**Kick-off: massage therapy robot**

Physiotherapy clinics and spas cannot find enough therapists for long, repetitive back treatments. We will build them a massage robot: a six-axis arm with a radio-frequency heating head, on a wheeled cabinet with a touchscreen. It stands beside an ordinary massage bed. Specialist dealers will sell it, set it up and do first repairs with hand tools.

Plan for 200 a year. Works cost should stay under €14,000, bought parts included. We machine and assemble small robot arms. Moulding and casting are bought in, and all tooling together may cost €60,000.

**Treatment**
- Cover at least 1.2 m of the client's length without moving the cabinet.
- Press with up to 80 N while gliding on gel.
- Carry 5 kg at the tool flange, also at full stretch. Each axis reaches 180°/s.
- Work eight hours a day. Gel and oil are wiped off after each client.
- The therapist changes heads without tools.

**Room and supply**
- Roll through an 800 mm door. Total mass is at most 130 kg.
- Stay on its wheels on a 10° slope with the arm in any working posture.
- 230 V mains, 600 W drawn in a treatment.

**Safety**
- IEC 60601-1 applies.
- If the mains fails or someone presses stop, the arm must not sink onto the client. The therapist must then be able to lift the head away by hand for at least 30 seconds.

**Given interfaces**
- Tool flange to ISO 9409-1-50-4-M6, so that dealers can fit other tools.
- 15.6-inch touch monitor with a VESA 75 face.

The cabinet should look like clinic furniture, with few seams to hold gel.

## Design

## What the treatment asks of the arm

Three load cases matter.

- **Full stretch, level, 5 kg.** The shoulder-to-wrist links are 425 + 395 mm. With wrist 1 bent about 43°, the last offset of 106 mm and the 100 mm to the flange add √(106² + 100²) = 146 mm, so the lever is 966 mm. The payload alone asks 5 × 9.81 × 0.966 = 47 N m. With the arm's own weight I estimate 127 N m at the shoulder.
- **Pressing with 80 N.** I allow a fifth of that, 16 N, as drag on the gel.
- **Mains failure over a client.** Every axis must hold, and enough of them must then yield to a hand.

## Where to stand the arm, and what to share

| Choice | Option | Result |
|---|---|---|
| Carrier | Gantry across the bed | It must straddle a bed about 700 mm wide plus its own legs and run 1.2 m along it, so it fails the 800 mm door either way round |
| | Upright arm on the cabinet | From the same mounting plate, the shoulder is 150 × sin 45° = 106 mm farther from the bed |
| | **Arm leaning 45° toward the bed** | Chosen |
| Joints | Small joint throughout | Payload alone asks 5 × 9.81 × 0.54 = 26 N m at the elbow; the joint is rated 14 |
| | Large joint throughout | Bought parts weigh 1.7 kg more per joint. Three in the wrist add at least 42 N m at the shoulder: 169 against a peak of 150 |
| | **Three large, three small** | Chosen; two sets of parts serve six axes, which helps the cost aim |
| Therapy cables | Through the hollow joints | With the bus they fill about 7.5 mm of the wrist's 8 mm bore, with no room to twist |
| | **Outside, in a hose** | Chosen; it limits the joint ranges |
| Shell | Injection moulded | A tool for a body 0.9 m tall would break the tooling budget |
| | Folded steel panels | Many seams |
| | **Rotationally moulded, one piece** | Chosen |

## Six axes from two joints

Each joint has a frameless 48 V motor, a 101:1 strain wave reducer with a crossed roller output bearing, a spring-applied brake and two absolute encoders. At 180°/s the motor turns at 30 × 101 = 3,030 rpm.

| Axis | Needed, N m | Rated / peak |
|---|---|---|
| Base | At most 127 × sin 45° = 90; up to 21 from the side offset acts square to it, so √(90² + 21²) = 92 | 108 / 150 |
| Shoulder | 127 | 108 / 150 |
| Elbow | 26 from payload, under 30 from the forearm | 108 / 150 |
| Wrist 1 | 80 × 0.106 + 16 × 0.235 = 12.2; with only the tip's edge pressing, 80 × 0.140 + 16 × 0.235 = 15.0 | 14 / 28 |
| Wrist 2 | 80 × 0.034 + 16 × 0.235 = 6.5, on the tip's edge | 14 / 28 |
| Tool | under 1, from the tip's friction | 14 / 28 |

The large motor gives 1.45 × 101 = 146 N m before losses, and the small one 0.3 × 101 = 30 N m. The reducers set the ratings, the large one as long as it is at least 108 / 146 = 74% efficient. The brakes hold 2 × 101 = 202 N m and 0.4 × 101 = 40 N m, above every load here. The crossed roller bearings' tilting ratings must be confirmed with the supplier.

The upper arm is an 86 mm aluminium tube, bored to a 2.5 mm wall at its laps. At the shoulder's peak of 150 N m the bending stress there is 150,000 / 13,300 = 11 MPa, before the pin hole's notch. Stiffness sets the diameter. Epoxy holds the laps, and a spring pin clocks each one.

Each output spigot sits in the next link's socket, held by radial screws: twelve M4 or eight M3. A rubber band covers the heads, so gel finds no recesses there and a dealer can still open the joint. The screws at the link tubes' ends, ten M4 or six M3, have bands too, which stand 1.5 mm out; bare, each countersink would hold gel. The wells over the joint caps' screws are 1.9 or 2.4 mm deep above the heads, and a 1.5 mm rubber plug closes each one flush.

## A head that comes off by hand

A six-axis force sensor sits behind the ISO flange. The flange's rim is turned to 63 mm, as tools that centre on it do not fit a wider one. The six screws to the sensor therefore sit on a 50 mm circle; on one of 61 mm their seats would break through the rim. The coupling stays on the flange. Two thumb screws enter a groove in the head's stub, and a dowel clocks it. The body is nylon because the electrode is live at 470 kHz. The electrode's hard anodised skin is its dielectric, and an O-ring keeps gel out.

## Cabinet: weight low and to the rear

A welded steel frame carries the arm, so the shell carries none of its load. The base plate is 10 mm steel. Two ballast plates, 14 kg together, lie behind the rear posts against the arm's reach. Three trays, 250 mm wide, slide in from behind before the shell is fitted. For service they come out through its rear opening, 264 mm wide, the lowest once it is lifted about 30 mm over the sill. The monitor stands on its own post, welded to the frame, and swivels 55° and tilts 30°.

## Pieces and processes at 200 a year

| Pieces | Material | Process and what it asks |
|---|---|---|
| Frame | S235 | Laser cut or sawn, welded, coated; threads made in jigs |
| Shell | PA6 V0 | Rotationally moulded, 5 mm wall; openings routed afterwards |
| Joint housings, elbow | A356 | Sand cast round one core; seats machined |
| Bearing flanges, arm foot, fittings | 6061-T6 | Turned, drilled |
| Output flanges | 7075-T6 | Turned, pocketed, drilled |
| Motor shafts | 42CrMo4 | Turned, hardened, ground; stepped so that bearings pass the seal tracks |
| Joint caps | PC-ABS | Injection moulded with 3° draft; one tool per joint size |
| Hose clamps, forearm housing, head body | PA12 | Sintered, no tooling |
| Wear rings, tail bushes | Acetal | Cut from sheet; turned |
| Bands, screw plugs | EPDM | Lathe cut from tube; punched from sheet |
| Deck plates, front and rear panels | ABS V0 | Routed or laser cut from sheet |

Motors, reducers, brakes, encoders, bearings, seals, casters, power units, RF generator, monitor, camera and force sensor are bought.

## Wires, hose and the stop circuit

Five twisted wires carry motor power, control power and CAN from board to board through the hollow shafts and links. The RF coax, thermistor pair and camera cable run in a 36 mm hose to the forearm. A separate lead goes on to the head.

Mains passes a 1,000 VA medical isolating transformer. The stop button drops two contactors in series and cuts the control rail, which closes the brakes. A hold-to-run button then opens the elbow and wrist brakes. The controller closes them again as soon as the encoders show the head sinking, and must open them only at a fresh press, which is still to be programmed. After a mains failure a 5 kJ buffer feeds the brakes. It feeds the controller's logic too, through a 48-to-24 V converter in the controller, as the 24 V supply fails with the mains. The control rail takes at most 48 W and the logic 24 / 0.9 = 27 W, together 75 W of the buffer's 96 W. At full output it lasts 5,000 J / 96 W = 52 s.

## Building and servicing it

1. Weld and coat the frame, fit casters and ballast, then slide in and wire the trays.
2. Lower the shell over the frame. Bolt down the bare foot while a straight driver reaches its bolts.
3. Build the joints on the bench and join them from the base outward, threading the bus at each step.
4. Set the arm into its foot. Fit hose, head, screen and panels.

For service, each joint's cap uncovers its drive board once the screw plugs are picked out, and the front and rear panels open the cabinet.

## Check against the brief

| Target | Verdict |
|---|---|
| 1.2 m of the client | About 1.4 m estimated with the head upright; to be tested |
| 80 N | To be tested: wrist 1 needs 12.2 of its 14 N m with the tip flat on the skin, but 15.0 on the tip's edge, which is above its rating and under its 28 peak. The controller must level the tip by the force sensor's reading, so that edge loads stay short; the model doesn't show this yet |
| 5 kg at full stretch | Missed as a lasting load: 127 N m against 108 rated. Within the 150 peak for short moves, with the payload's centre at the flange. With 2 kg, more than the therapy head weighs, it is about 127 − 28 = 99, so near 108 that the arm must be weighed first. The shoulder needs a larger reducer and motor that bear 127 N m lastingly, which costs a third set of joint parts and loads the base joint more. Its axis lies 76 mm above the deck and the present housing takes 59 of them, so a wider one may need a taller foot |
| 180°/s | Motor speed 3,030 rpm. With 5 kg at full stretch the shoulder keeps only 150 − 127 = 23 N m to speed up with, so its larger joint must be sized for that too; to be tested under load |
| Eight hours a day | To be tested, once the reducers' life and the motors' heat are worked out |
| Gel and oil | Bands, screw plugs, foam gaskets and O-ring fitted, but the 8 mm wells over the screws of the hose clamps and the forearm housing stay open and need plugs too. EPDM swells in oil, so bands and screw plugs must change to an oil-proof rubber such as NBR; to be tested |
| Clinic furniture, few seams | One-piece shell, but the 1.5 mm gaps round the deck plates and front panel and the 4 mm gap round the arm's foot can hold gel and need seals; the looks are the buyer's to judge |
| Head change without tools | Met: two thumb screws and one plug |
| 800 mm door | Met with the arm parked: about 652 mm across the cabinet, about 725 mm with the screen swung fully out |
| 130 kg | About 122 kg estimated: steelwork with ballast 62, bought cabinet parts 24, shell, panels, screen mount and cables 12, arm 24. That is too near the limit to call met; to be weighed |
| 10° slope | Not shown. With 5 kg at full stretch and the casters at their worst, the centre of mass lies an estimated 93 mm behind the front wheels and 505 mm up, so it tips at about 10°. Ballast or wheelbase must grow, within the 130 kg; then to be tested |
| 230 V, 600 W | Supply suits 230 V; 600 W estimated, with nothing to spare, so the draws must be added up first; to be tested |
| IEC 60601-1 | To be tested, after the risk file and the insulation distances are drawn up |
| Arm holds; 30 s of release | Once closed, the brakes exceed the loads; how far the arm sinks until they close is to be tested. Release after a mains failure has the power it needs by calculation: brakes and logic take 75 W of the buffer's 96 W, so it lasts at least 52 s against 30 s. The therapist must also turn the reducers by hand, which is to be tested, and bear the forearm's weight, which could drop onto the client: the controller closes the brakes again as soon as the encoders show the head sinking, but its drop until they grip must be measured before anyone lies under it |
| ISO flange, VESA 75 | Both met: the tool flange has the ISO threads, recess and dowel, and its rim is 63 mm across; the screen bracket has four holes on a 75 mm square. The supplier must confirm the force sensor with its tool-side threads on a 50 mm circle |
| Hand-tool repairs | Met for boards, whole joints and panels; motors and link tubes are bonded and go back to the works |
| €14,000 and €60,000 tooling | Not costed; quotes for parts and tools are needed before release. Shared joints, sand castings, sintered parts and the rotational mould serve them |

The outside hose is the main trade-off. It holds the base to −75° to 65° and the shoulder to −30° to 45°. With both at their ends it bends on about 45 mm, so it is a wearing part, whose life must be established before sale. Some combined moves would bring the head to the shell, and the controller must exclude them, in hand-guiding too; so far it has limits for single axes only.

## A forearm that can still sink onto the client

How far it drops before the brakes grip must be measured before the robot is sold. The larger shoulder joint, the surer footing, the oil-proof rubber, the seals and the plugs for the hose clamps and the forearm housing, which the table asks for, must be made by then too; they are not yet in the model below.

design.py (build123d, millimetres) builds the pieces and their assembly, and ends with product, the parts list, where each made piece names the folder of its shop programs. Its other words: bodies: what moves as one, the first standing still; joins: how the copies of a body hold; joints: a tree, each at 0 in the pose drawn; stops: copies that meet at the end of a range; couples: gears, screws, belts and cables; order: each copy with the way it comes from, and how far; show: about six seconds of the product at work; yearly: how many are made in a year; spec: the ratings, loads, sizes and flows of such a product; drives: what moves each axis; tools: tool points with their payload; harnesses: wires and cables with their ends, holds and runs, cut to length; tolerances: datums, sizes and fits that matter, by piece. Part 1 of 5:

FILE: design.py
"""Massage therapy robot: a six-axis collaborative arm with a radio-frequency head, on a wheeled cabinet with a touchscreen."""

import math
from collections import defaultdict, namedtuple
from dataclasses import dataclass
from functools import cache

from build123d import *


# ---------------------------------------------------------------- arm
MOUNT_TILT = 45
DECK_X, DECK_Z = 96, 921  # where the base axis passes the deck
DECK_TO_SHOULDER, FOOT_TO_SHOULDER = 76, 150
UPPER_ARM, FOREARM, WRIST_TO_FLANGE = 425, 395, 100
POSE = {"base": 5, "shoulder": -0.2, "elbow": 111.7, "wrist 1": -59.5, "wrist 2": -70, "tool": 150}
LIMITS = {"base": (-75, 65), "shoulder": (-30, 45), "elbow": (0, 140), "wrist 1": (-130, 0), "wrist 2": (-140, -40), "tool": (-60, 175)}
# These are the controller's monitored limits, in jogging and hand-guiding too: as far as the hose and the head's lead follow. The upright head covers 1.4 m of the bed.
TOOL_ZERO = 150  # at its zero the head turns its socket toward the forearm
JOINT_SPEED, GEAR_RATIO, PAYLOAD_KG = 180, 101, 5


@dataclass(eq=False)
class Module:
    """One size of joint. Z is its axis, from the output end to the cap; the side port lies along X at z = 0."""

    name: str
    end: float  # output end of the housing
    top: float  # top of the cap
    rim: float  # middle of the slanted rim
    end_d: float
    rim_d: float
    cap_wall: float
    cap_grooves: int  # in each of the two ribbed fields
    screw: int
    spigot_d: float  # output spigot, and the socket that takes it
    seat_d: float  # seat of the band round that socket
    band_d: float
    band_w: float
    radial_screws: int
    gear_size: int  # hat-type strain wave unit with crossed roller bearing
    gear_d: float
    gear_h: float
    gear_pcd: float
    gear_screws: int
    ring_d: float  # circular spline
    ring_pcd: float
    wave_d: float
    wave_h: float
    web: float  # of the output flange
    bearing: str  # of the motor shaft
    shaft_d: float
    bearing_d: float
    bearing_w: float
    race_d: float
    seal_d: float
    seal_w: float
    neck_d: float  # both ends of the motor shaft, and the inner grease seal that runs on the front one
    inner_seal_d: float
    tube_d: float  # hollow output shaft
    tube_wall: float
    stator_d: float  # frameless motor
    rotor_d: float
    stack: float
    winding: float
    brake_d: float  # spring-applied brake
    brake_h: float
    post_r: float
    post_angles: tuple
    post_h: float
    rated: float  # N m at the joint: the most that the reducer bears on average
    peak: float

    def __post_init__(self):
        self.out = self.end - WEAR_RING  # face of the neighbour's socket
        self.gear_0 = self.end + self.screw + 1
        self.gear_1 = self.gear_0 + self.gear_h
        self.ring_face = self.gear_0 - 1
        self.pilot_d = self.wave_d + 4
        self.wave_0 = self.gear_0 + 1
        self.shoulder = self.gear_1 + self.screw
        self.hub_0 = self.shoulder - self.bearing_w - self.seal_w - 3
        self.stack_0 = self.shoulder + self.winding + 3
        self.stack_1 = self.stack_0 + self.stack
        self.ledge = self.stack_1 + self.winding + 3
        self.rear_0 = self.ledge - 2
        self.rear_1 = self.rear_0 + self.bearing_w + 3
        self.brake_1 = self.rear_1 + self.brake_h
        self.pilot = self.ring_face + PILOT_H
        self.shaft_0 = self.pilot - self.seal_w - 0.5
        self.ring_seat = self.brake_1 + 2
        self.shaft_1 = self.ring_seat + ENCODER_H
        self.reader_1 = self.shaft_1 + ENCODER_GAP + READER_WEB
        self.tube_0 = self.out - self.band_w + 2.5
        self.tube_1 = self.reader_1 + ENCODER_GAP + ENCODER_H
        self.board = self.rear_1 + self.post_h
        self.post_stud = min(POST_THREAD, self.rear_1 - self.ledge - 1)  # it ends inside the rear flange, clear of the housing's ledge
        self.cap_seat = self.board + BOARD_T + CAP_POST_H
        self.hub_d = self.shaft_d + 2.5
        self.nose_d = self.shaft_d - 1
        self.flats = self.nose_d - 0.8
        self.board_d = self.gear_d - 1


WEAR_RING, RIM_SLANT, GASKET_T, CAP_DRAFT, CAP_BEAD = 1, 12, 3, 3, 3
GROOVE_W, GROOVE_H, GROOVE_PITCH, GROOVE_START = 2, 1, 5.5, 11
BAND_STRETCH = 1  # a band's free bore is so much smaller than its seat
PORT_BAND_T, SCREW_PLUG = 1.5, (6.8, 1.5)  # how far the bands at the link tubes' ends stand out; diameter and thickness of the plugs over the caps' screws
READER_WEB, TAIL_BUSH_WALL, TAIL_BUSH_FLANGE = 2, 1.5, 0.7
ENCODER_H, BOARD_T, CAP_POST_H, POST_AF, POST_THREAD, POST_SOCKET = 4, 1.6, 12, 5.5, 6, 9
ENCODER_GAP, ENCODER_LIP, SET_SCREW, PILOT_H = 1, 0.8, (2, 5), 1.5
LEAD_SLOT_W, LEAD_SLOT_ANGLE, REAR_SCREW_ANGLES = 10, 270, (35, 145, 225, 325)
BUS_VOLTS, BUS_NETS, PHASES = 48, ["+48V", "GND", "CONTROL", "CANH", "CANL"], ["U", "V", "W"]
WRIST_NET = "WRIST_FEED"
ENCODER_NETS = ["+3V3", "GND", "SCK", "MISO", "CS_MOTOR", "CS_OUTPUT"]
SQUEEZED = 0.66  # fitted share of a foam seal's thickness
WAVE_WASHER = 0.7  # fitted height
LEAD_IN, SLIP, BOND = 0.5, 0.04, 0.1  # chamfer; play of a pilot; play of a bonded seat
SOCKET_PLAY = 0.1  # of a spigot in its socket; the ring of radial screws takes it up
DOWEL_PRESS = 0.02  # a dowel is so much larger than the hole that holds it
REGISTER, FREE_PLAY, TUBE_PRESS = 0.02, 0.2, 0.03  # play of the pilots that centre the motor shaft (H6/h6, fine bored); of a seat that does not centre; the output shaft's press fit
BEARING_PRESS = 0.01  # the motor shaft's seats are so much larger than the bearings' bores

LARGE = Module("Large", end=-64, top=75, rim=49, end_d=115, rim_d=118, cap_wall=2.5, cap_grooves=13, screw=4,
               spigot_d=98, seat_d=108, band_d=113, band_w=11, radial_screws=12,
               gear_size=25, gear_d=110, gear_h=26, gear_pcd=102, gear_screws=12, ring_d=85, ring_pcd=74, wave_d=60, wave_h=12, web=6,
               bearing="6805", shaft_d=25, bearing_d=37, bearing_w=7, race_d=28.8, seal_d=32, seal_w=4, neck_d=22, inner_seal_d=28, tube_d=19, tube_wall=1.5,
               stator_d=85, rotor_d=52, stack=22, winding=6, brake_d=72, brake_h=16,
               post_r=47, post_angles=(65, 115, 245, 295), post_h=35, rated=108, peak=150)
SMALL = Module("Small", end=-45, top=62, rim=33, end_d=76, rim_d=80, cap_wall=2, cap_grooves=0, screw=3,
               spigot_d=64, seat_d=71, band_d=75, band_w=9, radial_screws=8,
               gear_size=14, gear_d=70, gear_h=17, gear_pcd=64, gear_screws=8, ring_d=50, ring_pcd=44, wave_d=34, wave_h=7, web=4,
               bearing="6802", shaft_d=15, bearing_d=24, bearing_w=5, race_d=17.9, seal_d=21, seal_w=3, neck_d=13, inner_seal_d=19, tube_d=10, tube_wall=1,
               stator_d=52, rotor_d=30, stack=12, winding=4, brake_d=48, brake_h=12,
               post_r=30.5, post_angles=(60, 180, 300), post_h=30, rated=14, peak=28)

# The drive board faces its sockets to the cap. Angles of the leads' sockets and of the notches that the leads come up through; the notches' width;
# middle of the pin row and heading of each bus socket; the grip where the port's bus comes through
Sockets = namedtuple("Sockets", "leads notches notch_w bus grip_at bundle_d clip_post")
SOCKETS = {LARGE: Sockets({"motor": 262, "brake": 92, "encoders": 155}, {"motor": 282, "brake": 79, "encoders": 170}, 7,
                          {"shaft": (-34, -14, 90), "port": (38, -10, 90), "wrist": (-17, -11, 90)}, (41, 24), 4, 1),
           SMALL: Sockets({"motor": 262, "brake": 92, "encoders": 138}, {"motor": 283, "brake": 114, "encoders": 114}, 6,
                          {"shaft": (16.5, 3, 240), "port": (26, -14.5, 90)}, (24.5, 16), 3.5, 1)}
NOTCH_DEPTH, GRIP_HOLE_D, LINER_L, CLIP_T, CLIP_W, CLIP_REACH = 5, 7, 3.5, 1, 6.4, 6.5
CLIP_POST = (CAP_POST_H - 2 * CLIP_T, POST_THREAD + 2 * CLIP_T)  # length and stud of the cap post on the clip
SOCKET_PEGS, SOCKET_PEG_D = [(9.68, -2.5), (9.68, 2.5)], 1.7  # Molex Nano-Fit 2 x 3 side socket

# Side ports: length from the axis, outside, bore, depth, screws; a banded port takes the next joint, the others a link tube
Port = namedtuple("Port", "module length d bore depth screws banded")
BASE_PORT = Port(LARGE, 71, 112, LARGE.spigot_d, LARGE.band_w, LARGE.radial_screws, True)
ARM_PORT = Port(LARGE, 96, 99, 84, 16, 10, False)
FOREARM_PORT = Port(SMALL, 55, 75, 64, 10, 6, False)
WRIST_PORT = Port(SMALL, 60, 75, SMALL.spigot_d, SMALL.band_w, SMALL.radial_screws, True)
ELBOW_PORT = BASE_PORT._replace(length=55)
PORT_LEDGE, PORT_BLEND = 3, 2.5
WRIST_SEAM_Z, WRIST_SEAM_FROM, SEAM_W = -30, 47, 1  # the line round the wrist housings runs from this angle on either side of the port

FOOT_D, FOOT_T, FOOT_PCD, FOOT_BORE, DOWEL_D = 150, 12, 132, 92, 6
UPPER_TUBE_D, FORE_TUBE_D, TUBE_WALL, TUBE_LAP = 86, 80, 3, 25
LAP_WALL, LAP_PIN = 2.5, (4, 6)  # the tubes' bored ends; the pin that clocks each lap, flush on the far side
UPPER_FITTING, FORE_FITTING, TRIM_RING_W = 40, 34, 5
ELBOW_BALL_D, ELBOW_NECK, ELBOW_NECK_D, ELBOW_WALL, ELBOW_BORE = 96, 74, 84, 5, 64

# ---------------------------------------------------------------- tool end, measured from the flange toward the tip
TOOL_D, TOOL_FLANGE_T, SENSOR_H, SENSOR_PCD = 75, 12, 22, 40
ISO_PCD, ISO_RIM_D, ISO_RECESS, ISO_RECESS_H = 50, 63, 31.5, 5  # ISO 9409-1-50-4-M6
COUPLING_NECK_D, COUPLING_NECK, COUPLING_D, COUPLING_H = 63, 10, 78, 41
STUB_D, STUB_BORE, STUB_H, LATCH_Z, LATCH_GROOVE_D, LATCH_GROOVE_W = 32, 20, 27, 20, 28, 6.2
LATCH_KNOB_D, LATCH_KNOB_H, LATCH_LENGTH = 14, 5, 26
COUPLING_SEAM = (COUPLING_D, COUPLING_D - SEAM_W, LATCH_Z - COUPLING_H - SEAM_W / 2, LATCH_Z - COUPLING_H + SEAM_W / 2)
COLLAR_D, COLLAR_H, LOBE_R, LOBE_D, LOBE_BLEND, SOCKET_D = 106, 17, 52, 32, 7, 15
NUT_POCKET = (24, 8)  # under each port of the collar
STOPPER_D, STOPPER_H, STOPPER_GROOVE = 24, 36, (18, 21)
HEAD_BODY_H, HEAD_WALL, HEAD_SCREW_R, HEAD_BOSS_D = 61, 2.5, 27, 9
HEAD_LINES = [(105, 0), (103, -9), (94, -20), (79, -32), (70, -45), (67, -HEAD_BODY_H)]
LOBE_LINES = [(0, LOBE_R, 31), (-12, 50, 30), (-26, 39, 27), (-42, 20, 22)]  # height, radius of the middle, diameter
TIP_D, TIP_H, TIP_EDGE, TIP_SCREW_R, TIP_WINDOW_D = 68, 16, 3, 24, 38
TIP_RING, TIP_GROOVE = (56, 2), (2.8, 1.5)  # O-ring against the treatment gel: bore and cord; its groove: width and depth

# ---------------------------------------------------------------- hose and its holders
HOSE_D, HOSE_BORE, CLAMP_W, CLAMP_SLIT, CLAMP_JAW = 36, 27, 15, 2, 3.5
UPPER_CLAMP_AT, UPPER_HOSE_OFFSET, UPPER_EYE_D = 260, 70, 39
FORE_CLAMP_AT, FORE_HOSE_OFFSET, FORE_HOSE_TURN = 82, 64, 8
Pinch = namedtuple("Pinch", "off_tube head insert")  # a collar's screw: its axis from the tube, and the seat of its head and the top of its insert from the slit
PINCH, FORE_PINCH = Pinch(4, 9, 10), Pinch(3, 14, 15)  # the forearm's passes midway between tube and hose, with head and insert where that land is wide
POD_BAND_AT, POD_BAND_W, POD_BAND_T, POD_WALL = 287, 18, 3.5, 2.5
POD_LINES = [(224, 30, 87, 44, 10), (244, 30, 87, 44, 10), (254, 24, 89, 56, 14), (266, 18, 92, 68, 18), (290, 16, 93, 72, 19), (324, 20, 92, 68, 18)]  # along, from, to, width, corner
POD_SCREW = (302, -82)
POD_SOCKET = (-62, -14)
POD_BRIDGE_AT, POD_BRIDGE_TOP = 252, -3.5  # for a cable tie
POD_CAMERA, POD_NOSE = (259, -8, 58), [(-8, 5), (-8, 73), (-50, 73), (-72, 35), (-72, 5)]  # the camera looks across the forearm, from a nose on its far side
CAMERA_W, CAMERA_L, LENS_D = 24, 22, 16
LEAD_PLUG, SHORT_PLUG, LEAD_D = (27, 66), (25, 42), 11  # diameter and length of the plugs; the lead
BOOT_BORE_L = 14
GLAND_AT, GLAND_D, GLAND_FLANGE_D, HOSE_BUSH_D = (-69, -118), 42, 46, 41.5
CIRCLIP_D, CIRCLIP_T, CIRCLIP_GROOVE = 39.5, 1.75, (-8, -6)  # DIN 471 42

# ---------------------------------------------------------------- cabinet
SHELL_WALL, FRONT_X, SKIRT_Z = 5, 246, 107
# Lines of the shell from the deck down. Each gives the back, the rear corner with its blend, the flank, the cheek and the front corner.
SHELL_LINES = [
    ((22, 110, 995), (22, 142, 995), 14, (80, 142, 937), (160, 142, 857), (172, 110, 845)),  # flat deck
    ((13, 160, 1004), (13, 224, 1004), 14, (85, 216, 932), (163, 192, 854), (184, 140, 833)),
    ((-45, 185, 975), (-13, 297, 979), 20, (92, 272, 890), (180, 236, 806), (234, 172, 777)),  # hood
    ((-150, 200, 950), (-85, 330, 951), 22, (92, 286, 862), (182, 248, 776), (FRONT_X, 182, 738)),
    ((-158, 200, 909), (-89, 333, 909), 22, (92, 288, 853), (182, 250, 760), (FRONT_X, 184, 718)),
    ((-158, 200, 899), (-89, 333, 899), 22, (91, 288, 845), (182, 251, 748), (FRONT_X, 185, 702)),  # crease
    ((-157, 198, 892), (-88, 328, 892), 23, (90, 284, 838), (182, 251, 736), (FRONT_X, 186, 688)),
    ((-152, 176, 829), (-78, 288, 829), 32, (84, 261, 785), (182, 251, 705), (FRONT_X, 187, 662)),
    ((-152, 174, 818), (-78, 283, 819), 35, (83, 259, 775), (182, 251, 692), (FRONT_X, 188, 646)),  # waist
    ((-154, 172, 800), (-82, 283, 803), 37, (82, 259, 758), (182, 252, 672), (FRONT_X, 190, 626)),
    ((-185, 155, 528), (-150, 286, 523), 60, (66, 280, 500), (186, 274, 465), (FRONT_X, 205, 440)),
    ((-216, 140, 256), (-214, 288, 255), 88, (50, 300, 250), (190, 292, 250), (FRONT_X, 220, 250)),
    ((-218, 140, 239), (-218, 289, 239), 88, (50, 301, 236), (190, 293, 236), (FRONT_X, 221, 236)),  # root of the skirt
    ((-224, 140, 229), (-224, 293, 229), 90, (50, 306, 226), (192, 298, 226), (250, 224, 226)),
    ((-251, 140, 182), (-251, 308, 182), 100, (50, 326, 178), (202, 318, 178), (270, 234, 178)),
    ((-254, 140, 164), (-254, 309, 164), 102, (50, 328, 160), (203, 320, 160), (272, 235, 160)),
    ((-254, 140, 125), (-254, 305, 125), 102, (50, 328, 125), (203, 320, 125), (272, 235, 125)),
    ((-254, 140, SKIRT_Z), (-254, 303, SKIRT_Z), 102, (50, 328, SKIRT_Z), (203, 320, SKIRT_Z), (272, 235, SKIRT_Z)),
    ((-242, 140, SKIRT_Z), (-242, 291, SKIRT_Z), 96, (50, 316, SKIRT_Z), (197, 308, SKIRT_Z), (260, 230, SKIRT_Z)),  # floor
]
SHELL_FLAT_BLEND = 30
DECK_PLATE_D, DECK_EARS, DECK_HOLE_D, SEAM = 204, (58, 258), 120, 1.5
PANEL_W, PANEL_H, PANEL_TOP, PANEL_T, PANEL_CORNER = 322, 430, 722, 6, 40
PANEL_FIX_Y, PANEL_RAIL_Z, RAIL = 100, (315, 665), 20
MAGNET_D, MAGNET_H = 10, 3
STOP_AT, STOP_LEAN, STOP_HOLE_D, STOP_BEZEL_D, STOP_KNOB_D, STOP_GRIP = (243.3, 120, 746), 12, 22.3, 26, 31, 6.05
RELEASE_AT, RELEASE_TURN, RELEASE_LEAN, RELEASE_D, RELEASE_L = (90, 261.2, 720), 82.4, 3.9, 16, 28  # brake release button on the far flank, in reach of the head
REAR_PANEL, REAR_OPENING, REAR_AT, REAR_T = (296, 424), (264, 390), (0, -62), 3  # the trays pass this opening
FAN, FAN_T, FAN_PITCH, FAN_AT = 80, 25, 71.5, [(-47, 46), (47, 46)]
INLET, INLET_AT, RETURN_AT = (28, 48), (50, -55), (-50, -55)  # IEC 60320 C14
RETURN_SOCKET_D, RETURN_PLUG_L, RETURN_LEAD_D = 12, 30, 3.5
RETURN_PLATE, RETURN_PLATE_T, RETURN_PLATE_Y, RETURN_COIL = (200, 140), 3, -175, (96, 14)
HANGERS, HANGER_D, HANGER_HEAD_D, HANGER_EYE_D, HANGER_PAD = [(-85, -115), (85, -115)], 6, 10, 11, 2
FLOOR_OPENING, FLOOR_OPENING_X = (476, 440), 6
BASE_PLATE, BASE_X, BASE_T, BASE_CORNER, VENTS_X = (498, 520), 15, 10, 70, (140, 200)
SHELL_SCREWS = [(x, y) for x in (-110, 30, 170) for y in (-245, 245)]
STAY_Y, STAY_L, STAY_WASHER_T = 130, 60, 3
CASTERS, CASTER_D, CASTER_TRAIL, CASTER_TURN = [(x, side * y) for x, y in ((-150, 195), (246, 205)) for side in (-1, 1)], 75, 24, 95
BALLAST, BALLAST_X, BALLAST_T, BALLAST_PLATES, BALLAST_BOLT_Y = (92, 400), -181, 25, 2, 170  # behind the rear posts, against the reach of the arm
TRANSFORMER_X = -45
POST, POST_WALL, POST_X, POST_Y, POST_TOP = 40, 2, (-110, 200), 150, 690
TOP_PLATE, PLATE_T, ARM_PLATE, ARM_PLATE_T, CHEEK_Y = (362, 352), 8, (170, 200), 15, 80
CABLE_HOLES, CABLE_HOLE_D = [(-35, 0), (-45, -122)], 50
TOP_WINDOW, TOP_WINDOW_X = (170, 120), 100  # between the cheeks, for a hand and the cooling air
DECK_POST_D, DECK_POSTS = 12, [(u, y) for y in (-80, 80) for u in (-40, 40)]
DECK_LIFT, NUT_AF, NUT_H = 12, 8, 4.7  # a locked screw in each deck post levels the deck plates with the moulding
TRAY, TRAY_T, TRAY_LIP, TRAY_Z, ANGLE, ANGLE_T = (330, 250), 2, 15, (260, 400, 560), 25, 4
TRAY_SCREWS = [(x, y) for x in (-140, 140) for y in (-116, 116)]
ROOF_TIES = [(100, 110), (-5, 110), (-110, 110)]
TIE_MOUNT, TIE_MOUNT_H = 12.5, 4
EARTH_AT, BOND_AT, LOCK_WASHER_T, LUG_T = (-60, -160), (-60, 160), 0.6, 0.8

# Bought units: tray (none for the base plate), middle on it, size
Unit = namedtuple("Unit", "tray at size")
UNITS = {"Arm supply": Unit(0, (15, -55), (218, 105, 62)), "Auxiliary supply": Unit(0, (55, 58), (159, 97, 38)), "Mains block": Unit(0, (-85, 58), (40, 90, 30)),
         "Arm controller": Unit(1, (30, -48), (200, 120, 55)), "Safety relay": Unit(1, (-50, 35), (100, 23, 100)), "Contactor": Unit(1, (-50, 82), (80, 45, 85)),
         "Second contactor": Unit(1, (70, 82), (80, 45, 85)), "Braking resistor": Unit(1, (90, 35), (100, 40, 20)),
         "Brake buffer": Unit(2, (106, 64), (80, 84, 90)), "Inrush limiter": Unit(None, (30, -135), (80, 45, 35)),
         "RF generator": Unit(2, (25, -45), (220, 125, 80)), "Computer": Unit(2, (-36, 66), (170, 85, 60))}
UNIT_LUG, UNIT_LUG_T, UNIT_LUG_INSET, CLINCH_HOLE_D = 14, 2, 10, 5.4

# ---------------------------------------------------------------- screen
SCREEN, SCREEN_T, DISPLAY, VESA = (378, 240), 32, (345, 194), 75  # 15.6 inches; VESA 75
SCREEN_BAY, SCREEN_SOCKET = (-110, -52, -35, 20, -12, 0), (-65, -35, -6)  # the socket bay on its back, and the USB-C socket under it
SCREEN_POST_X, SCREEN_POST_D, SCREEN_POST_WALL, SCREEN_POST_TOP = -92, 32, 3, 997
SWIVEL_COLLAR_D, SWIVEL_COLLAR_H, SWIVEL_PIN_D, SWIVEL_STUB = 40, 12, 12, 25
SCREEN_ARM_W, SCREEN_HUB_H, SCREEN_REACH, SCREEN_RISE = 30, 48.5, 134, 104
SWIVEL_SPRING_H, TILT_SPRING_H = 1.5, 2.2  # fitted heights of the disc springs, which press with about 1,750 and 2,250 N
SCREEN_SWIVEL, SCREEN_TILT, BRACKET_T, BRACKET_REACH, BRACKET_PLATE = -132, 15, 5, 55, 96
SWIVEL_RANGE, TILT_RANGE = (-45, 10), (-15, 15)
STOP_PIN_D, STOP_PIN_L, STOP_PIN_R, STOP_PIN_OUT, TILT_PIN_ANGLE = 6, 20, 14, 4, 45
BRACKET_EAR, BRACKET_EAR_W, TILT_HOLE_D, FRICTION_T = 60, 50, 8.3, 1
GROMMET_AT, GROMMET_LEAN, GROMMET_D = (-122, 32, 955.3), 20, 20  # in the roof behind the post

# ---------------------------------------------------------------- threads
PITCH = {2: 0.4, 3: 0.5, 4: 0.7, 5: 0.8, 6: 1, 8: 1.25, 10: 1.5, 12: 1.75}
CLEARANCE = {3: 3.4, 4: 4.5, 5: 5.5, 6: 6.6, 8: 9}
CAP_HEAD = {3: 5.5, 4: 7, 5: 8.5, 6: 10, 8: 13}
KEY = {3: 2.5, 4: 3, 5: 4, 6: 5, 8: 6}
SUNK = 0.3  # a countersunk head lies so far under its face
DRILL_POINT = 118

# ---------------------------------------------------------------- where the links stand
DECK = Pos(DECK_X, 0, DECK_Z) * Rot(0, MOUNT_TILT, 0)
MOUNT = DECK * Pos(0, 0, DECK_TO_SHOULDER - FOOT_TO_SHOULDER)
ALONG_X = Rot(0, 90, 0)  # turns Z onto X
FLIP = Rot(180, 0, 0)
INTO_WRIST_PORT = Pos(0, 0, SMALL.out - WRIST_PORT.length) * Rot(0, -90, 0)
# For each axis, the frame of its housing and that of its output flange
OUT_1 = DECK * Pos(0, 0, DECK_TO_SHOULDER)
AXIS_1 = OUT_1 * Rot(0, 0, 90 + POSE["base"])
OUT_2 = AXIS_1 * Pos(BASE_PORT.length - LARGE.out, 0, 0) * ALONG_X
AXIS_2 = OUT_2 * Rot(0, 0, 180 + POSE["shoulder"])
AXIS_3 = AXIS_2 * Pos(UPPER_ARM, 0, 0) * Rot(0, 0, 180)
OUT_3 = AXIS_3 * Rot(0, 0, 180 + POSE["elbow"])
ELBOW = OUT_3 * Pos(0, 0, LARGE.out - ELBOW_PORT.length)
FORE_HOSE = ELBOW * Rot(FORE_HOSE_TURN, 0, 0)
AXIS_4 = ELBOW * Pos(FOREARM, 0, 0) * Rot(0, 180, 0)
OUT_4 = AXIS_4 * Rot(0, 0, 180 - POSE["wrist 1"])
AXIS_5 = OUT_4 * INTO_WRIST_PORT
OUT_5 = AXIS_5 * Rot(0, 0, POSE["wrist 2"])
AXIS_6 = OUT_5 * INTO_WRIST_PORT
OUT_6 = AXIS_6 * Rot(0, 0, POSE["tool"] - TOOL_ZERO)
FLANGE = OUT_6 * Pos(0, 0, -WRIST_TO_FLANGE)
COLLAR = FLANGE * Pos(0, 0, -COUPLING_H)
HEAD = COLLAR * Pos(0, 0, -COLLAR_H)
TIP = HEAD * Pos(0, 0, -HEAD_BODY_H)
SWIVEL = Pos(SCREEN_POST_X, 0, SCREEN_POST_TOP + SWIVEL_COLLAR_H) * Rot(0, 0, SCREEN_SWIVEL)
TILT = SWIVEL * Pos(SCREEN_REACH, 0, SCREEN_RISE) * Rot(SCREEN_TILT, 0, 0)
SCREEN_BACK = TILT * Pos(FRICTION_T + BRACKET_EAR, BRACKET_REACH, 0) * Rot(-90, 0, 180)  # X to the right, Y up, Z toward the operator
REAR_LEAN = math.degrees(math.atan2(SHELL_LINES[9][0][0] - SHELL_LINES[11][0][0], SHELL_LINES[9][0][2] - SHELL_LINES[11][0][2]))
REAR = Pos(SHELL_LINES[10][0][0], 0, SHELL_LINES[10][0][2]) * Rot(0, REAR_LEAN, 0) * Rot(90, -90, 0)  # on the rear wall: Y up, Z outward
FRONT = Pos(FRONT_X, 0, 0) * Rot(90, 90, 0)  # on the front wall: X along the bed, Y up, Z outward
STOP = Pos(*STOP_AT) * Rot(0, 90 - STOP_LEAN, 0)
FLOOR, ROOF, BEHIND = Pos(0, 0, SKIRT_Z) * FLIP, Pos(0, 0, SCREEN_POST_TOP), REAR * Rot(REAR_LEAN, 0, 0)
GROMMET = Pos(*GROMMET_AT) * Rot(0, -GROMMET_LEAN, 0)
PANEL_Z = PANEL_TOP - PANEL_H / 2
FRAME_X = sum(POST_X) / 2


# ================================================================ features that many pieces share
def revolved(points, axis=Axis.Z, mode=Mode.ADD):
    """Revolves a half section through (diameter, place along the axis); a third number chamfers that corner."""
    flat, corners = [Vector(p[0] / 2, p[1]) for p in points], []
    for k, (point, at) in enumerate(zip(points, flat)):
        corners += [at + (flat[(k + way) % len(flat)] - at).normalized() * point[2] for way in (-1, 1)] if len(point) > 2 else [at]
    with BuildSketch(Plane.XZ) as section:
        with BuildLine():
            Polyline([(c.X, c.Y) if axis == Axis.Z else (c.Y, c.X) for c in corners], close=True)
        make_face()
    return revolve(section.sketch, axis, mode=mode)


def ring(outside, inside, z0, z1, mode=Mode.ADD):
    return revolved([(inside, z0), (outside, z0), (outside, z1), (inside, z1)], mode=mode)


def block(x0, x1, y0, y1, z0, z1, mode=Mode.ADD):
    with Locations((x0, y0, z0)):
        Box(x1 - x0, y1 - y0, z1 - z0, align=Align.MIN, mode=mode)


def flatted_bore(m, z0, z1):
    """The bore that a motor shaft drives by its two flats."""
    with BuildSketch(Plane.XY.offset(z0)) as bore:
        Circle(m.nose_d / 2)
        Rectangle(m.flats + BOND, m.shaft_d, mode=Mode.INTERSECT)
    extrude(bore.sketch, z1 - z0, mode=Mode.SUBTRACT)


# A set of like holes; each place has its Z pointing out of the metal. kind: drill, flat, ream or tap. head: a counterbore's diameter and depth
Holes = namedtuple("Holes", "places kind d depth through head sink", defaults=(True, None, 0))


def drill(*sets):
    for h in sets:
        core = h.d - PITCH[h.d] if h.kind == "tap" else h.d - 0.2 if h.kind == "ream" else h.d
        floor = h.depth + (2 * PITCH[h.d] if h.kind == "tap" else 1 if h.kind == "ream" else 0)
        point = 0 if h.kind == "flat" else core / 2 / math.tan(math.radians(DRILL_POINT / 2))
        mouth = [(h.head[0], 0.2), (h.head[0], -h.head[1]), (h.d, -h.head[1])] if h.head else [(h.sink + 2, 1), (h.d, (h.d - h.sink) / 2)] if h.sink else [(h.d, 0.2)]
        end = [(0, -h.depth)] if h.through else [(core, -h.depth), (core, -floor)] * (core < h.d) + [(0, -floor - point)]
        with BuildPart() as tool:
            revolved([(0, 0.2), *mouth, (h.d, -h.depth), *end])
        with Locations(*h.places):
            add(tool.part, mode=Mode.SUBTRACT)


def spaced(count, start=0):
    return [start + 360 * k / count for k in range(count)]


def on_circle(radius, angles, z, down=False):
    return [Rot(0, 0, a) * Pos(radius, 0, z) * (FLIP if down else Pos()) for a in angles]


def on_rim(radius, count, z):
    """Places round a cylinder, pointing outward, none on the X or Y axis."""
    return [Rot(0, 0, a) * Pos(radius, 0, z) * ALONG_X for a in spaced(count, 180 / count if count % 4 == 0 else 90 / count)]


def at_points(points, z, down=False):
    return [Pos(x, y, z) * (FLIP if down else Pos()) for x, y in points]


def square(x, y):
    return [(i * x / 2, j * y / 2) for i in (-1, 1) for j in (-1, 1)]


# ================================================================ joints
def socket_holes(port, face):
    """Screw holes round a socket; face has its Z pointing out of the mouth."""
    m = port.module
    d = m.seat_d if port.banded else port.d
    return Holes([face * p for p in on_rim(d / 2, port.screws, -port.depth / 2)], "drill", CLEARANCE[m.screw], (d - port.bore) / 2 + 0.5, sink=2.24 * m.screw + 2 * SUNK)


def socket_section(port, z):
    """From the band's shoulder over the mouth at z to the ledge that the spigot stops on."""
    m = port.module
    return [(m.seat_d, z - m.band_w), (m.seat_d, z), (port.bore, z, LEAD_IN), (port.bore, z - port.depth)]


def port_face(port):
    return Pos(port.length, 0, 0) * ALONG_X


def rim_plane(m, lift=0):
    return Plane(Pos(0, 0, m.rim) * Rot(0, -RIM_SLANT, 0) * Pos(0, 0, lift))


def rear_screw_r(m):
    return (m.stator_d + m.gear_d) / 4


def keeper_screws(m, z):
    """The two screws that hold and clock the front flange until the reducer's are in."""
    return on_circle(rear_screw_r(m), spaced(2, 90 + 180 / m.gear_screws), z, down=True)


def housing_holes(port):
    m = port.module
    return [Holes(on_circle(m.gear_pcd / 2, spaced(m.gear_screws), m.shoulder, down=True), "tap", m.screw, gear_screw(m) - m.gear_h - m.screw + 1.5, False),
            Holes(on_circle(rear_screw_r(m), REAR_SCREW_ANGLES, m.ledge), "tap", m.screw, 2 * m.screw + 1.5, False),
            Holes(keeper_screws(m, m.shoulder), "tap", 3, 9, False),
            socket_holes(port, port_face(port))]


def gear_screw(m):
    return 5 * math.ceil((m.gear_h + 2.5 * m.screw) / 5)


def barrel_d(m, z):
    return m.end_d + (m.rim_d - m.end_d) * (z - m.end) / (m.rim - m.end)


def housing_skin(port, z0, z1, length):
    """The tapered barrel with its side port."""
    m = port.module
    with BuildPart() as skin:
        with Locations(Pos(0, 0, z0) * Rot(0, 0, 180)):
            Cone(barrel_d(m, z0) / 2, barrel_d(m, z1) / 2, z1 - z0, align=(Align.CENTER, Align.CENTER, Align.MIN))
        revolved([(0, 0), (port.d, 0), (port.d, length), (0, length)], Axis.X)
        fillet(skin.edges().filter_by(GeomType.BSPLINE), PORT_BLEND)
        if port is WRIST_PORT:
            with BuildSketch(Plane.XZ.rotated((0, 0, WRIST_SEAM_FROM))):
                with Locations((barrel_d(m, WRIST_SEAM_Z) / 2 + SEAM_W / 2, WRIST_SEAM_Z)):
                    RegularPolygon(SEAM_W, 4)
            revolve(axis=Axis.Z, revolution_arc=360 - 2 * WRIST_SEAM_FROM, mode=Mode.SUBTRACT)
    return skin.part


def port_room(port, length):
    """The cored cable way from the side port, past the motor's wall, to the room under the cap."""
    m, d = port.module, port.bore - 2 * PORT_LEDGE
    with BuildPart() as room:
        revolved([(0, 0), (d, 0), (d, length), (0, length)], Axis.X)
        revolved([(0, m.end), (m.gear_d + 2, m.end), (m.gear_d + 2, m.ledge + 2), (0, m.ledge + 2)], mode=Mode.SUBTRACT)
    return room.part


@cache
def make_housing(port):
    m = port.module
    with BuildPart() as housing:
        add(housing_skin(port, m.end, m.top, port.length))
        split(bisect_by=rim_plane(m), keep=Keep.BOTTOM)
        add(port_room(port, port.length), mode=Mode.SUBTRACT)
        # Reducer seat, stator seat and the room under the cap
        revolved([(0, m.end), (m.gear_d + 2 * LEAD_IN, m.end), (m.gear_d, m.end + LEAD_IN), (m.gear_d, m.shoulder), (m.stator_d - 2, m.shoulder), (m.stator_d - 2, m.stack_0),
                  (m.stator_d, m.stack_0), (m.stator_d, m.ledge, LEAD_IN), (m.gear_d, m.ledge), (m.gear_d, m.top), (0, m.top)], mode=Mode.SUBTRACT)
        mouth, floor = port.length, port.length - port.depth
        revolved([(0, floor), (port.bore, floor), (port.bore, mouth - LEAD_IN), (port.bore + 2 * LEAD_IN, mouth), (0, mouth)], Axis.X, Mode.SUBTRACT)
        if port.banded:
            revolved([(m.seat_d, floor), (port.d + 12, floor), (port.d + 12, mouth), (m.seat_d, mouth)], Axis.X, Mode.SUBTRACT)
        drill(*housing_holes(port))
    return housing.part


def output_flange_holes(m):
    wall = (m.spigot_d - output_pocket_d(m)) / 2
    return [Holes(on_circle(m.ring_pcd / 2, spaced(m.gear_screws), m.ring_face), "drill", CLEARANCE[m.screw], m.web),
            Holes(on_rim(m.spigot_d / 2, m.radial_screws, m.out - m.band_w / 2), "tap", m.screw, wall + 0.5)]


def output_pocket_d(m):
    return m.ring_pcd + CAP_HEAD[m.screw] + 1.5


def output_hub_d(m):
    return m.inner_seal_d + 2


def turned_output_flange(m):
    """Spigot, pilot, the inner seal's seat, the output shaft's socket and the rounded mouth of the cable way."""
    tip, bore, socket, seal = m.out - m.band_w, m.tube_d - 2 * m.tube_wall, m.tube_d - TUBE_PRESS, m.pilot - m.seal_w
    with BuildPart() as flange:
        revolved([(bore, tip), (m.spigot_d - SOCKET_PLAY, tip, LEAD_IN), (m.spigot_d - SOCKET_PLAY, m.end), (m.ring_d + 5, m.end), (m.ring_d + 5, m.ring_face),
                  (m.pilot_d - REGISTER, m.ring_face), (m.pilot_d - REGISTER, m.pilot, LEAD_IN), (m.inner_seal_d, m.pilot, 0.3), (m.inner_seal_d, seal),
                  (m.neck_d + 2, seal), (m.neck_d + 2, seal - 1), (socket, seal - 1, LEAD_IN), (socket, m.tube_0), (bore, m.tube_0)])
        fillet(flange.edges().filter_by(GeomType.CIRCLE).group_by(Axis.Z)[0].sort_by(SortBy.RADIUS)[0], 2)
    return flange.part


@cache
def make_output_flange(m):
    """Screwed to the circular spline."""
    with BuildPart() as flange:
        add(turned_output_flange(m))
        ring(output_pocket_d(m), output_hub_d(m), m.out - m.band_w, m.ring_face - m.web, Mode.SUBTRACT)
        drill(*output_flange_holes(m))
    return flange.part


def front_flange_holes(m):
    return [Holes(on_circle(m.gear_pcd / 2, spaced(m.gear_screws), m.shoulder), "drill", CLEARANCE[m.screw], m.screw),
            Holes(keeper_screws(m, m.gear_1), "drill", CLEARANCE[3], m.screw, sink=2.24 * 3 + 2 * SUNK)]


@cache
def make_front_flange(m):
    """Adapter disc with the front bearing and the outer grease seal. One pilot centres it in the stator's bore, the other centres the flexspline."""
    seat, hub, top = m.shoulder - m.bearing_w - WAVE_WASHER, m.bearing_d + 7, m.shoulder + PILOT_H + LEAD_IN
    gear_pilot, motor_pilot = m.ring_d - REGISTER, m.stator_d - 2 - REGISTER
    with BuildPart() as flange:
        revolved([(m.seal_d, m.hub_0, LEAD_IN), (hub, m.hub_0, LEAD_IN), (hub, m.gear_1 - PILOT_H), (gear_pilot, m.gear_1 - PILOT_H, 0.3), (gear_pilot, m.gear_1),
                  (m.gear_d - FREE_PLAY, m.gear_1, 0.3), (m.gear_d - FREE_PLAY, m.shoulder, LEAD_IN), (motor_pilot, m.shoulder), (motor_pilot, top, LEAD_IN),
                  (m.bearing_d + REGISTER / 2, top, LEAD_IN), (m.bearing_d + REGISTER / 2, seat), (m.shaft_d + 2, seat),
                  (m.shaft_d + 2, m.hub_0 + m.seal_w), (m.seal_d, m.hub_0 + m.seal_w)])
        drill(*front_flange_holes(m))
    return flange.part


def brake_screws(m, z):
    return on_circle(m.brake_d / 2 - 4, spaced(3, 90), z)


def rear_flange_holes(m):
    return [Holes(on_circle(rear_screw_r(m), REAR_SCREW_ANGLES, m.rear_1), "drill", CLEARANCE[m.screw], m.rear_1 - m.ledge),
            Holes(on_circle(m.post_r, m.post_angles, m.rear_1) + brake_screws(m, m.rear_1), "tap", 3, m.rear_1 - m.rear_0)]


def lead_r(m):
    """Where the phase leads leave the end winding."""
    return round((m.stator_d + m.rotor_d) / 4)


def plug_r(m):
    """The middle of the ring of room between brake and housing, in which the leads rise to the drive board."""
    return (m.brake_d + m.gear_d) / 4 - 0.5


@cache
def make_rear_flange(m):
    """Carries the rear bearing, the brake and the posts of the drive board."""
    seat, bore = m.rear_0 + m.bearing_w, m.bearing_d + REGISTER
    with BuildPart() as flange:
        revolved([(bore, m.rear_0, LEAD_IN), (m.stator_d - REGISTER, m.rear_0, LEAD_IN), (m.stator_d - REGISTER, m.ledge), (m.gear_d - 1, m.ledge, LEAD_IN),
                  (m.gear_d - 1, m.rear_1, LEAD_IN), (m.bearing_d - 2.5, m.rear_1, LEAD_IN), (m.bearing_d - 2.5, seat), (bore, seat)])
        with BuildSketch(Plane.XY.offset(m.rear_0).rotated((0, 0, LEAD_SLOT_ANGLE))):  # way for the phase leads
            SlotCenterPoint((m.gear_d / 2, 0), (lead_r(m), 0), LEAD_SLOT_W)
        extrude(amount=m.rear_1 - m.rear_0, mode=Mode.SUBTRACT)
        drill(*rear_flange_holes(m))
    return flange.part


def shaft_flats(m):
    """The stretches that drive the wave generator and the brake disc."""
    return [(m.wave_0, m.wave_0 + m.wave_h), (m.brake_1 - 6, m.ring_seat)]


def shaft_steps(m):
    """Diameters of the inner seal's track, the outer seal's track and the bearing seats."""
    return m.neck_d - REGISTER, m.nose_d - SLIP, m.shaft_d + BEARING_PRESS


@cache
def make_motor_shaft(m):
    """It steps down from each bearing seat, so that a bearing passes over seal tracks and sliding seats without touching them."""
    bore, collar, (neck, nose, seat) = m.tube_d + 1, m.hub_d + 2, shaft_steps(m)
    front, rear = m.shoulder - m.bearing_w - LEAD_IN, m.rear_0 + m.bearing_w + LEAD_IN
    with BuildPart() as shaft:
        revolved([(bore, m.shaft_0), (neck, m.shaft_0, 0.4), (neck, m.wave_0), (nose, m.wave_0, 0.2), (nose, front), (seat, front, 0.3), (seat, m.shoulder),
                  (m.hub_d, m.shoulder), (m.hub_d, m.stack_0 - 5), (collar, m.stack_0 - 5), (collar, m.stack_0), (m.hub_d, m.stack_0), (m.hub_d, m.rear_0, 0.3),
                  (seat, m.rear_0), (seat, rear, 0.3), (nose, rear), (nose, m.ring_seat, 0.2), (neck, m.ring_seat), (neck, m.shaft_1, 0.3), (bore, m.shaft_1)])
        for z0, z1 in shaft_flats(m):
            for x in (m.flats / 2, -m.flats / 2 - 1):
                block(x, x + 1, -m.shaft_d / 2, m.shaft_d / 2, z0, z1, Mode.SUBTRACT)
    return shaft.part


@cache
def make_ring(outside, inside, z0, z1):
    """Tubes, bands, washers and seals."""
    with BuildPart() as plain:
        ring(outside, inside, z0, z1)
    return plain.part


@cache
def make_output_shaft(m):
    """A ground tube, pressed into the output flange."""
    bore = m.tube_d - 2 * m.tube_wall
    with BuildPart() as shaft:
        revolved([(bore, m.tube_0), (m.tube_d, m.tube_0, 0.3), (m.tube_d, m.tube_1, 0.3), (bore, m.tube_1)])
    return shaft.part


@cache
def make_tail_bush(m):
    """Plain bearing in the encoder's web."""
    bore, d, foot = m.tube_d + 0.06, m.tube_d + 2 * TAIL_BUSH_WALL - REGISTER, -READER_WEB - 0.5
    with BuildPart() as bush:
        revolved([(bore, foot, 0.3), (d, foot, 0.3), (d, 0), (d + 4, 0), (d + 4, TAIL_BUSH_FLANGE), (bore, TAIL_BUSH_FLANGE)])
    return bush.part


def make_band(m):
    return make_ring(m.band_d, m.seat_d - BAND_STRETCH, m.out - m.band_w, m.out)


def make_port_band(port):
    """Covers the screws at the end of a link's tube."""
    return make_ring(port.d + 2 * PORT_BAND_T, port.d - BAND_STRETCH, 0.3 - port.depth, -0.3)


def make_wear_ring(m):
    return make_ring(m.band_d - 1, m.spigot_d + 0.5, 0, WEAR_RING - 0.2)


@cache
def make_gasket(m):
    stretch = round(m.rim_d / math.cos(math.radians(RIM_SLANT)) - m.rim_d, 1)
    with BuildPart() as gasket:
        with BuildSketch():
            SlotOverall(m.rim_d + stretch + 1, m.rim_d + 1)
            SlotOverall(m.gear_d + stretch + 2, m.gear_d + 2, mode=Mode.SUBTRACT)
        extrude(amount=GASKET_T)
    return gasket.part


def cap_d(m, z):
    return m.rim_d - 1 - 2 * (z - m.rim) * math.tan(math.radians(CAP_DRAFT))


def cap_cone(m, wall=0, edge=4):
    with BuildPart() as cone:
        revolved([(0, 0), (cap_d(m, 0) - 2 * wall, 0), (cap_d(m, m.top - wall) - 2 * wall, m.top - wall), (0, m.top - wall)])
        fillet(cone.edges().filter_by(GeomType.CIRCLE).sort_by(Axis.Z)[-1], edge - wall)
    return cone.part


def cap_parting(m):
    return rim_plane(m, GASKET_T * SQUEEZED)


def cap_skin(m):
    """The cap as the cavity forms it: wedge, bead, screw wells and grooves."""
    well = m.cap_seat + m.cap_wall
    with BuildPart() as skin:
        add(cap_cone(m, -1.2))
        split(bisect_by=cap_parting(m).offset(CAP_BEAD), keep=Keep.BOTTOM)
        add(cap_cone(m))
        split(bisect_by=cap_parting(m), keep=Keep.TOP)
        with BuildPart(mode=Mode.PRIVATE) as pin:
            revolved([(0, m.cap_seat), (3.4, m.cap_seat), (3.6, well), (6.2, well), (6.6, m.top), (0, m.top)])
        with Locations(*on_circle(m.post_r, m.post_angles, 0)):
            add(pin.part, mode=Mode.SUBTRACT)
        grooves = []
        for k in range(m.cap_grooves):
            x = (k - (m.cap_grooves - 1) / 2) * GROOVE_PITCH
            screw = on_circle(m.post_r, m.post_angles, 0)[0].position
            end = round(screw.Y - 7 if abs(abs(x) - screw.X) < 7.5 else math.sqrt((m.post_r + 2) ** 2 - x * x))
            with BuildSketch(Plane.XY.offset(m.top), mode=Mode.PRIVATE) as pair:
                with Locations((x, (GROOVE_START + end) / 2), (x, -(GROOVE_START + end) / 2)):
                    Rectangle(GROOVE_W, end - GROOVE_START)
            grooves += pair.sketch.faces()
        if grooves:
            extrude(grooves, -GROOVE_H, mode=Mode.SUBTRACT)
    return skin.part


def cap_room(m):
    """The room in the cap, less the bosses that seat on the posts and the webs that tie them to the wall."""
    with BuildPart() as room:
        add(cap_cone(m, m.cap_wall))
        with BuildPart(mode=Mode.PRIVATE) as boss:
            with BuildSketch(Plane.XY.offset(m.top)):
                Circle(4.9)
            extrude(amount=m.cap_seat - m.top, taper=2)
            with BuildSketch(Plane.XY.offset(m.top)):
                Rectangle(12, 2 if m.cap_grooves else 5, align=(Align.MIN, Align.CENTER))
            extrude(amount=m.cap_seat - m.top, taper=2)
        with Locations(*on_circle(m.post_r, m.post_angles, 0)):
            add(boss.part, mode=Mode.SUBTRACT)
    return room.part


@cache
def make_cap(m):
    with BuildPart() as cap:
        add(cap_skin(m))
        add(cap_room(m), mode=Mode.SUBTRACT)
    return cap.part


@cache
def make_drive_board(m):
    """It lies turned over in the joint, its circuit toward the brake."""
    sockets = SOCKETS[m]
    with BuildPart() as board:
        with BuildSketch(Plane(FLIP)):
            Circle(m.board_d / 2)
            Circle(m.tube_d / 2, mode=Mode.SUBTRACT)
            with Locations(*on_circle(m.post_r, m.post_angles, 0)):
                Circle(1.6, mode=Mode.SUBTRACT)
            with Locations(sockets.grip_at):
                Circle(GRIP_HOLE_D / 2, mode=Mode.SUBTRACT)
            for x, y, heading in sockets.bus.values() if m is SMALL else [sockets.bus["wrist"]]:
                with Locations(*(Pos(x, y) * Rot(0, 0, heading) * Pos(*peg) for peg in SOCKET_PEGS)):
                    Circle(SOCKET_PEG_D / 2, mode=Mode.SUBTRACT)
            with Locations(*on_circle(m.board_d / 2, sorted(set(sockets.notches.values())), 0)):
                SlotOverall(2 * NOTCH_DEPTH, sockets.notch_w, mode=Mode.SUBTRACT)
        extrude(amount=-BOARD_T)
    return board.part


# ---------------------------------------------------------------- bought parts of a joint
def roller_race(m, play):
    z, d = m.gear_0 + m.gear_h * 0.4, m.ring_d + play
    return [(d, z - 3), (d + 6, z), (d, z + 3)]


@cache
def make_flexspline(m):
    """The hat-shaped flexspline on the outer ring of the crossed roller bearing."""
    brim = m.gear_1 - PILOT_H - 0.3
    with BuildPart() as fixed:
        revolved([(m.ring_d + 0.06, m.gear_0), *roller_race(m, 0.06), (m.ring_d + 0.06, brim - 0.7), (m.wave_d + 1.2, brim - 0.7), (m.wave_d + 1.2, m.wave_0), (m.wave_d + 0.1, m.wave_0),
                  (m.wave_d + 0.1, brim), (m.ring_d, brim), (m.ring_d, m.gear_1), (m.gear_d - FREE_PLAY, m.gear_1, LEAD_IN), (m.gear_d - FREE_PLAY, m.gear_0)])
        drill(Holes(on_circle(m.gear_pcd / 2, spaced(m.gear_screws), m.gear_1), "drill", CLEARANCE[m.screw], m.gear_h))
    return fixed.part


def circular_spline_holes(m):
    return [Holes(on_circle(m.ring_pcd / 2, spaced(m.gear_screws), m.ring_face, down=True), "tap", m.screw, 7.5, False)]


@cache
def make_circular_spline(m):
    """The circular spline on the inner ring of the crossed roller bearing."""
    with BuildPart() as output:
        revolved([(m.pilot_d, m.ring_face), (m.ring_d, m.ring_face), *roller_race(m, 0), (m.ring_d, m.gear_1 - 3), (m.pilot_d, m.gear_1 - 3), (m.pilot_d, m.wave_0 + m.wave_h),
                  (m.wave_d + 1.4, m.wave_0 + m.wave_h), (m.wave_d + 1.4, m.wave_0), (m.pilot_d, m.wave_0)])
        drill(*circular_spline_holes(m))
    return output.part


@cache
def make_wave_generator(m):
    with BuildPart() as cam:
        ring(m.wave_d, 0, *shaft_flats(m)[0])
        flatted_bore(m, *shaft_flats(m)[0])
    return cam.part


@cache
def make_bearing_ring(m, outer):
    seat, race, half = (m.bearing_d, m.race_d + 0.4, 0.82) if outer else (m.shaft_d, m.race_d, 0.8)
    low, high = m.bearing_w / 2 - half, m.bearing_w / 2 + half
    with BuildPart() as bearing:
        revolved([(seat, 0), (race, 0), (race, low), (race + 1.6, low), (race + 1.6, high), (race, high), (race, m.bearing_w), (seat, m.bearing_w)])
    return bearing.part


@cache
def make_stator(m):
    bore, d = m.rotor_d + 1, m.stator_d - SLIP
    with BuildPart() as stator:
        revolved([(bore, m.stack_0), (bore + 2, m.stack_0), (bore + 2, m.stack_0 - m.winding, 1.5), (d - 4, m.stack_0 - m.winding, 1.5), (d - 4, m.stack_0), (d, m.stack_0),
                  (d, m.stack_1), (d - 4, m.stack_1), (d - 4, m.stack_1 + m.winding, 1.5), (bore + 2, m.stack_1 + m.winding, 1.5), (bore + 2, m.stack_1), (bore, m.stack_1)])
    return stator.part


@cache
def make_brake(m):
    """Magnet body, armature and cover plate round the friction disc; one pilot enters the rear flange, the other the encoder."""
    bore, pocket, foot, head = m.shaft_d + 3, m.brake_d - 14, m.bearing_d - 2.5 - REGISTER, m.brake_d - 15 - REGISTER
    with BuildPart() as brake:
        revolved([(bore, m.rear_1 - 2), (foot, m.rear_1 - 2, 0.3), (foot, m.rear_1), (m.brake_d, m.rear_1), (m.brake_d, m.brake_1), (head, m.brake_1), (head, m.brake_1 + 1.3, 0.3),
                  (bore, m.brake_1 + 1.3), (bore, m.brake_1 - 2), (pocket, m.brake_1 - 2), (pocket, m.brake_1 - 5), (bore, m.brake_1 - 5)])
        drill(Holes(brake_screws(m, m.brake_1), "drill", CLEARANCE[3], m.brake_h))
    return brake.part


@cache
def make_brake_disc(m):
    with BuildPart() as disc:
        ring(m.brake_d - 16, 0, m.brake_1 - 4.8, m.brake_1 - 2.2)
        flatted_bore(m, *shaft_flats(m)[1])
    return disc.part


@cache
def make_encoder_reader(m):
    """Reads the motor's ring from above and the output's ring from below."""
    bore, web = m.tube_d + 2 * TAIL_BUSH_WALL, m.reader_1 - READER_WEB
    with BuildPart() as reader:
        revolved([(m.brake_d - 15, m.brake_1), (m.brake_d, m.brake_1), (m.brake_d, m.reader_1), (bore, m.reader_1), (bore, web), (m.brake_d - 15, web)])
        drill(Holes(brake_screws(m, m.reader_1), "drill", CLEARANCE[3], m.reader_1 - m.brake_1, head=(CAP_HEAD[3] + 0.5, READER_WEB)))
    return reader.part


def encoder_seat(m, output):
    """Bore and top face of the motor's ring or of the output's."""
    return (m.tube_d + REGISTER, m.tube_1) if output else (m.neck_d, m.shaft_1)


def encoder_ring_holes(m, output):
    (bore, top), r = encoder_seat(m, output), m.shaft_d / 2 + 7
    return [Holes([Rot(0, 0, 180) * Pos(r, 0, top - ENCODER_H / 2) * ALONG_X], "tap", SET_SCREW[0], r - bore / 2 + 0.3)]

@cache
def make_encoder_ring(m, output):
    """A magnetic track on a hub with a set screw. The motor's stops on the shaft's shoulder, the output's with a lip on the tube's end."""
    (bore, top), d = encoder_seat(m, output), m.shaft_d + 14
    with BuildPart() as hub:
        ring(d, bore, top - ENCODER_H, top)
        if output:
            ring(bore + 4, m.tube_d - 2 * m.tube_wall, top, top + ENCODER_LIP)
        drill(*encoder_ring_holes(m, output))
    return hub.part


@cache
def make_set_screw(d, length):
    with BuildPart() as screw:
        revolved([(0, -length), (d, -length, 0.12 * d), (d, 0), (0, 0)])
        with BuildSketch():
            RegularPolygon(0.225 * d, 6, major_radius=False)
        extrude(amount=-0.75 * d, mode=Mode.SUBTRACT)
    return screw.part


@cache
def make_bus_clip(m):
    """A P-clip, closed; its loop lies toward the joint's axis."""
    r = SOCKETS[m].bundle_d / 2
    with BuildPart() as clip:
        with BuildSketch(Plane.XZ):
            with Locations((-CLIP_REACH, 0)):
                Rectangle(CLIP_REACH + CLIP_W / 2, 2 * CLIP_T, align=Align.MIN)
            with Locations((-CLIP_REACH, r + CLIP_T)):
                Circle(r + CLIP_T)
                Circle(r, mode=Mode.SUBTRACT)
        extrude(amount=CLIP_W / 2, both=True)
        drill(Holes([Pos(0, 0, 2 * CLIP_T)], "drill", 3.2, 2 * CLIP_T))
    return clip.part


@cache
def make_spacer(length, stud=POST_THREAD):
    """Hexagon spacer M3, male below and female above."""
    with BuildPart() as spacer:
        with BuildSketch():
            RegularPolygon(POST_AF / 2, 6, major_radius=False, rotation=30)
        extrude(amount=length)
        ring(3, 0, -stud, 0)
        ring(3, 0, max(length - POST_SOCKET, 2), length, Mode.SUBTRACT)
    return spacer.part


@cache
def make_screw(standard, d, length):
    with BuildPart() as screw:
        if standard == "ISO10642":
            top = 0
            revolved([(0, -length), (d, -length, 0.1 * d), (d, -0.62 * d), (2.24 * d, 0), (0, 0)])
        elif standard == "ISO4762":
            top = d
            revolved([(0, -length), (d, -length, 0.12 * d), (d, 0), (CAP_HEAD[d], 0), (CAP_HEAD[d], top, 0.1 * d), (0, top)])
        else:
            top = 0.55 * d
            revolved([(0, -length), (d, -length, 0.12 * d), (d, 0), (1.9 * d, 0), (1.9 * d, 0.15 * top), (1.72 * d, 0.4 * top), (1.1 * d, top), (0, top)])
        with BuildSketch(Plane.XY.offset(top)):
            RegularPolygon(KEY[d] / 2 * (1 if standard == "ISO4762" else 0.8), 6, major_radius=False)
        extrude(amount=-0.4 * d, mode=Mode.SUBTRACT)
    return screw.part


# ================================================================ links
FOOT_H = FOOT_TO_SHOULDER + LARGE.out


def foot_holes():
    return [Holes(on_circle(FOOT_PCD / 2, spaced(4, 45), 0, down=True), "drill", CLEARANCE[8], FOOT_T),
            Holes(on_circle(FOOT_PCD / 2, [0], 0, down=True), "ream", DOWEL_D + 0.05, FOOT_T),
            Holes(on_circle(FOOT_PCD / 2, [180], 0, down=True), "drill", DOWEL_D + 0.3, FOOT_T),  # this dowel only clocks the foot
            socket_holes(BASE_PORT, Pos(0, 0, FOOT_H))]


@cache
def make_foot():
    with BuildPart() as foot:
        revolved([(FOOT_BORE, 0, 1), (FOOT_D, 0, LEAD_IN), (FOOT_D, FOOT_T, 1), (BASE_PORT.d, FOOT_T, 1.5), (BASE_PORT.d, FOOT_H - LARGE.band_w),
                  *socket_section(BASE_PORT, FOOT_H), (FOOT_BORE, FOOT_H - LARGE.band_w)])
        drill(*foot_holes())
    return foot.part


def fitting_bore(port):
    return port.bore - 3 * port.module.screw


def lap_d(tube_d):
    return tube_d - 2 * LAP_WALL - 2 * BOND


def lap_pin_holes(d, angle, *heights):
    return Holes([Rot(0, 0, angle) * Pos(d / 2, 0, z) * ALONG_X for z in heights], "drill", LAP_PIN[0], LAP_PIN[1])


def fitting_holes(port):
    tube_d, angle, length = (UPPER_TUBE_D, 180, UPPER_FITTING) if port is ARM_PORT else (FORE_TUBE_D, 0, FORE_FITTING)
    return [Holes(on_rim(port.bore / 2, port.screws, -port.depth / 2), "tap", port.module.screw, 1.5 * port.module.screw + 0.5), lap_pin_holes(lap_d(tube_d), angle, length + TUBE_LAP / 2)]
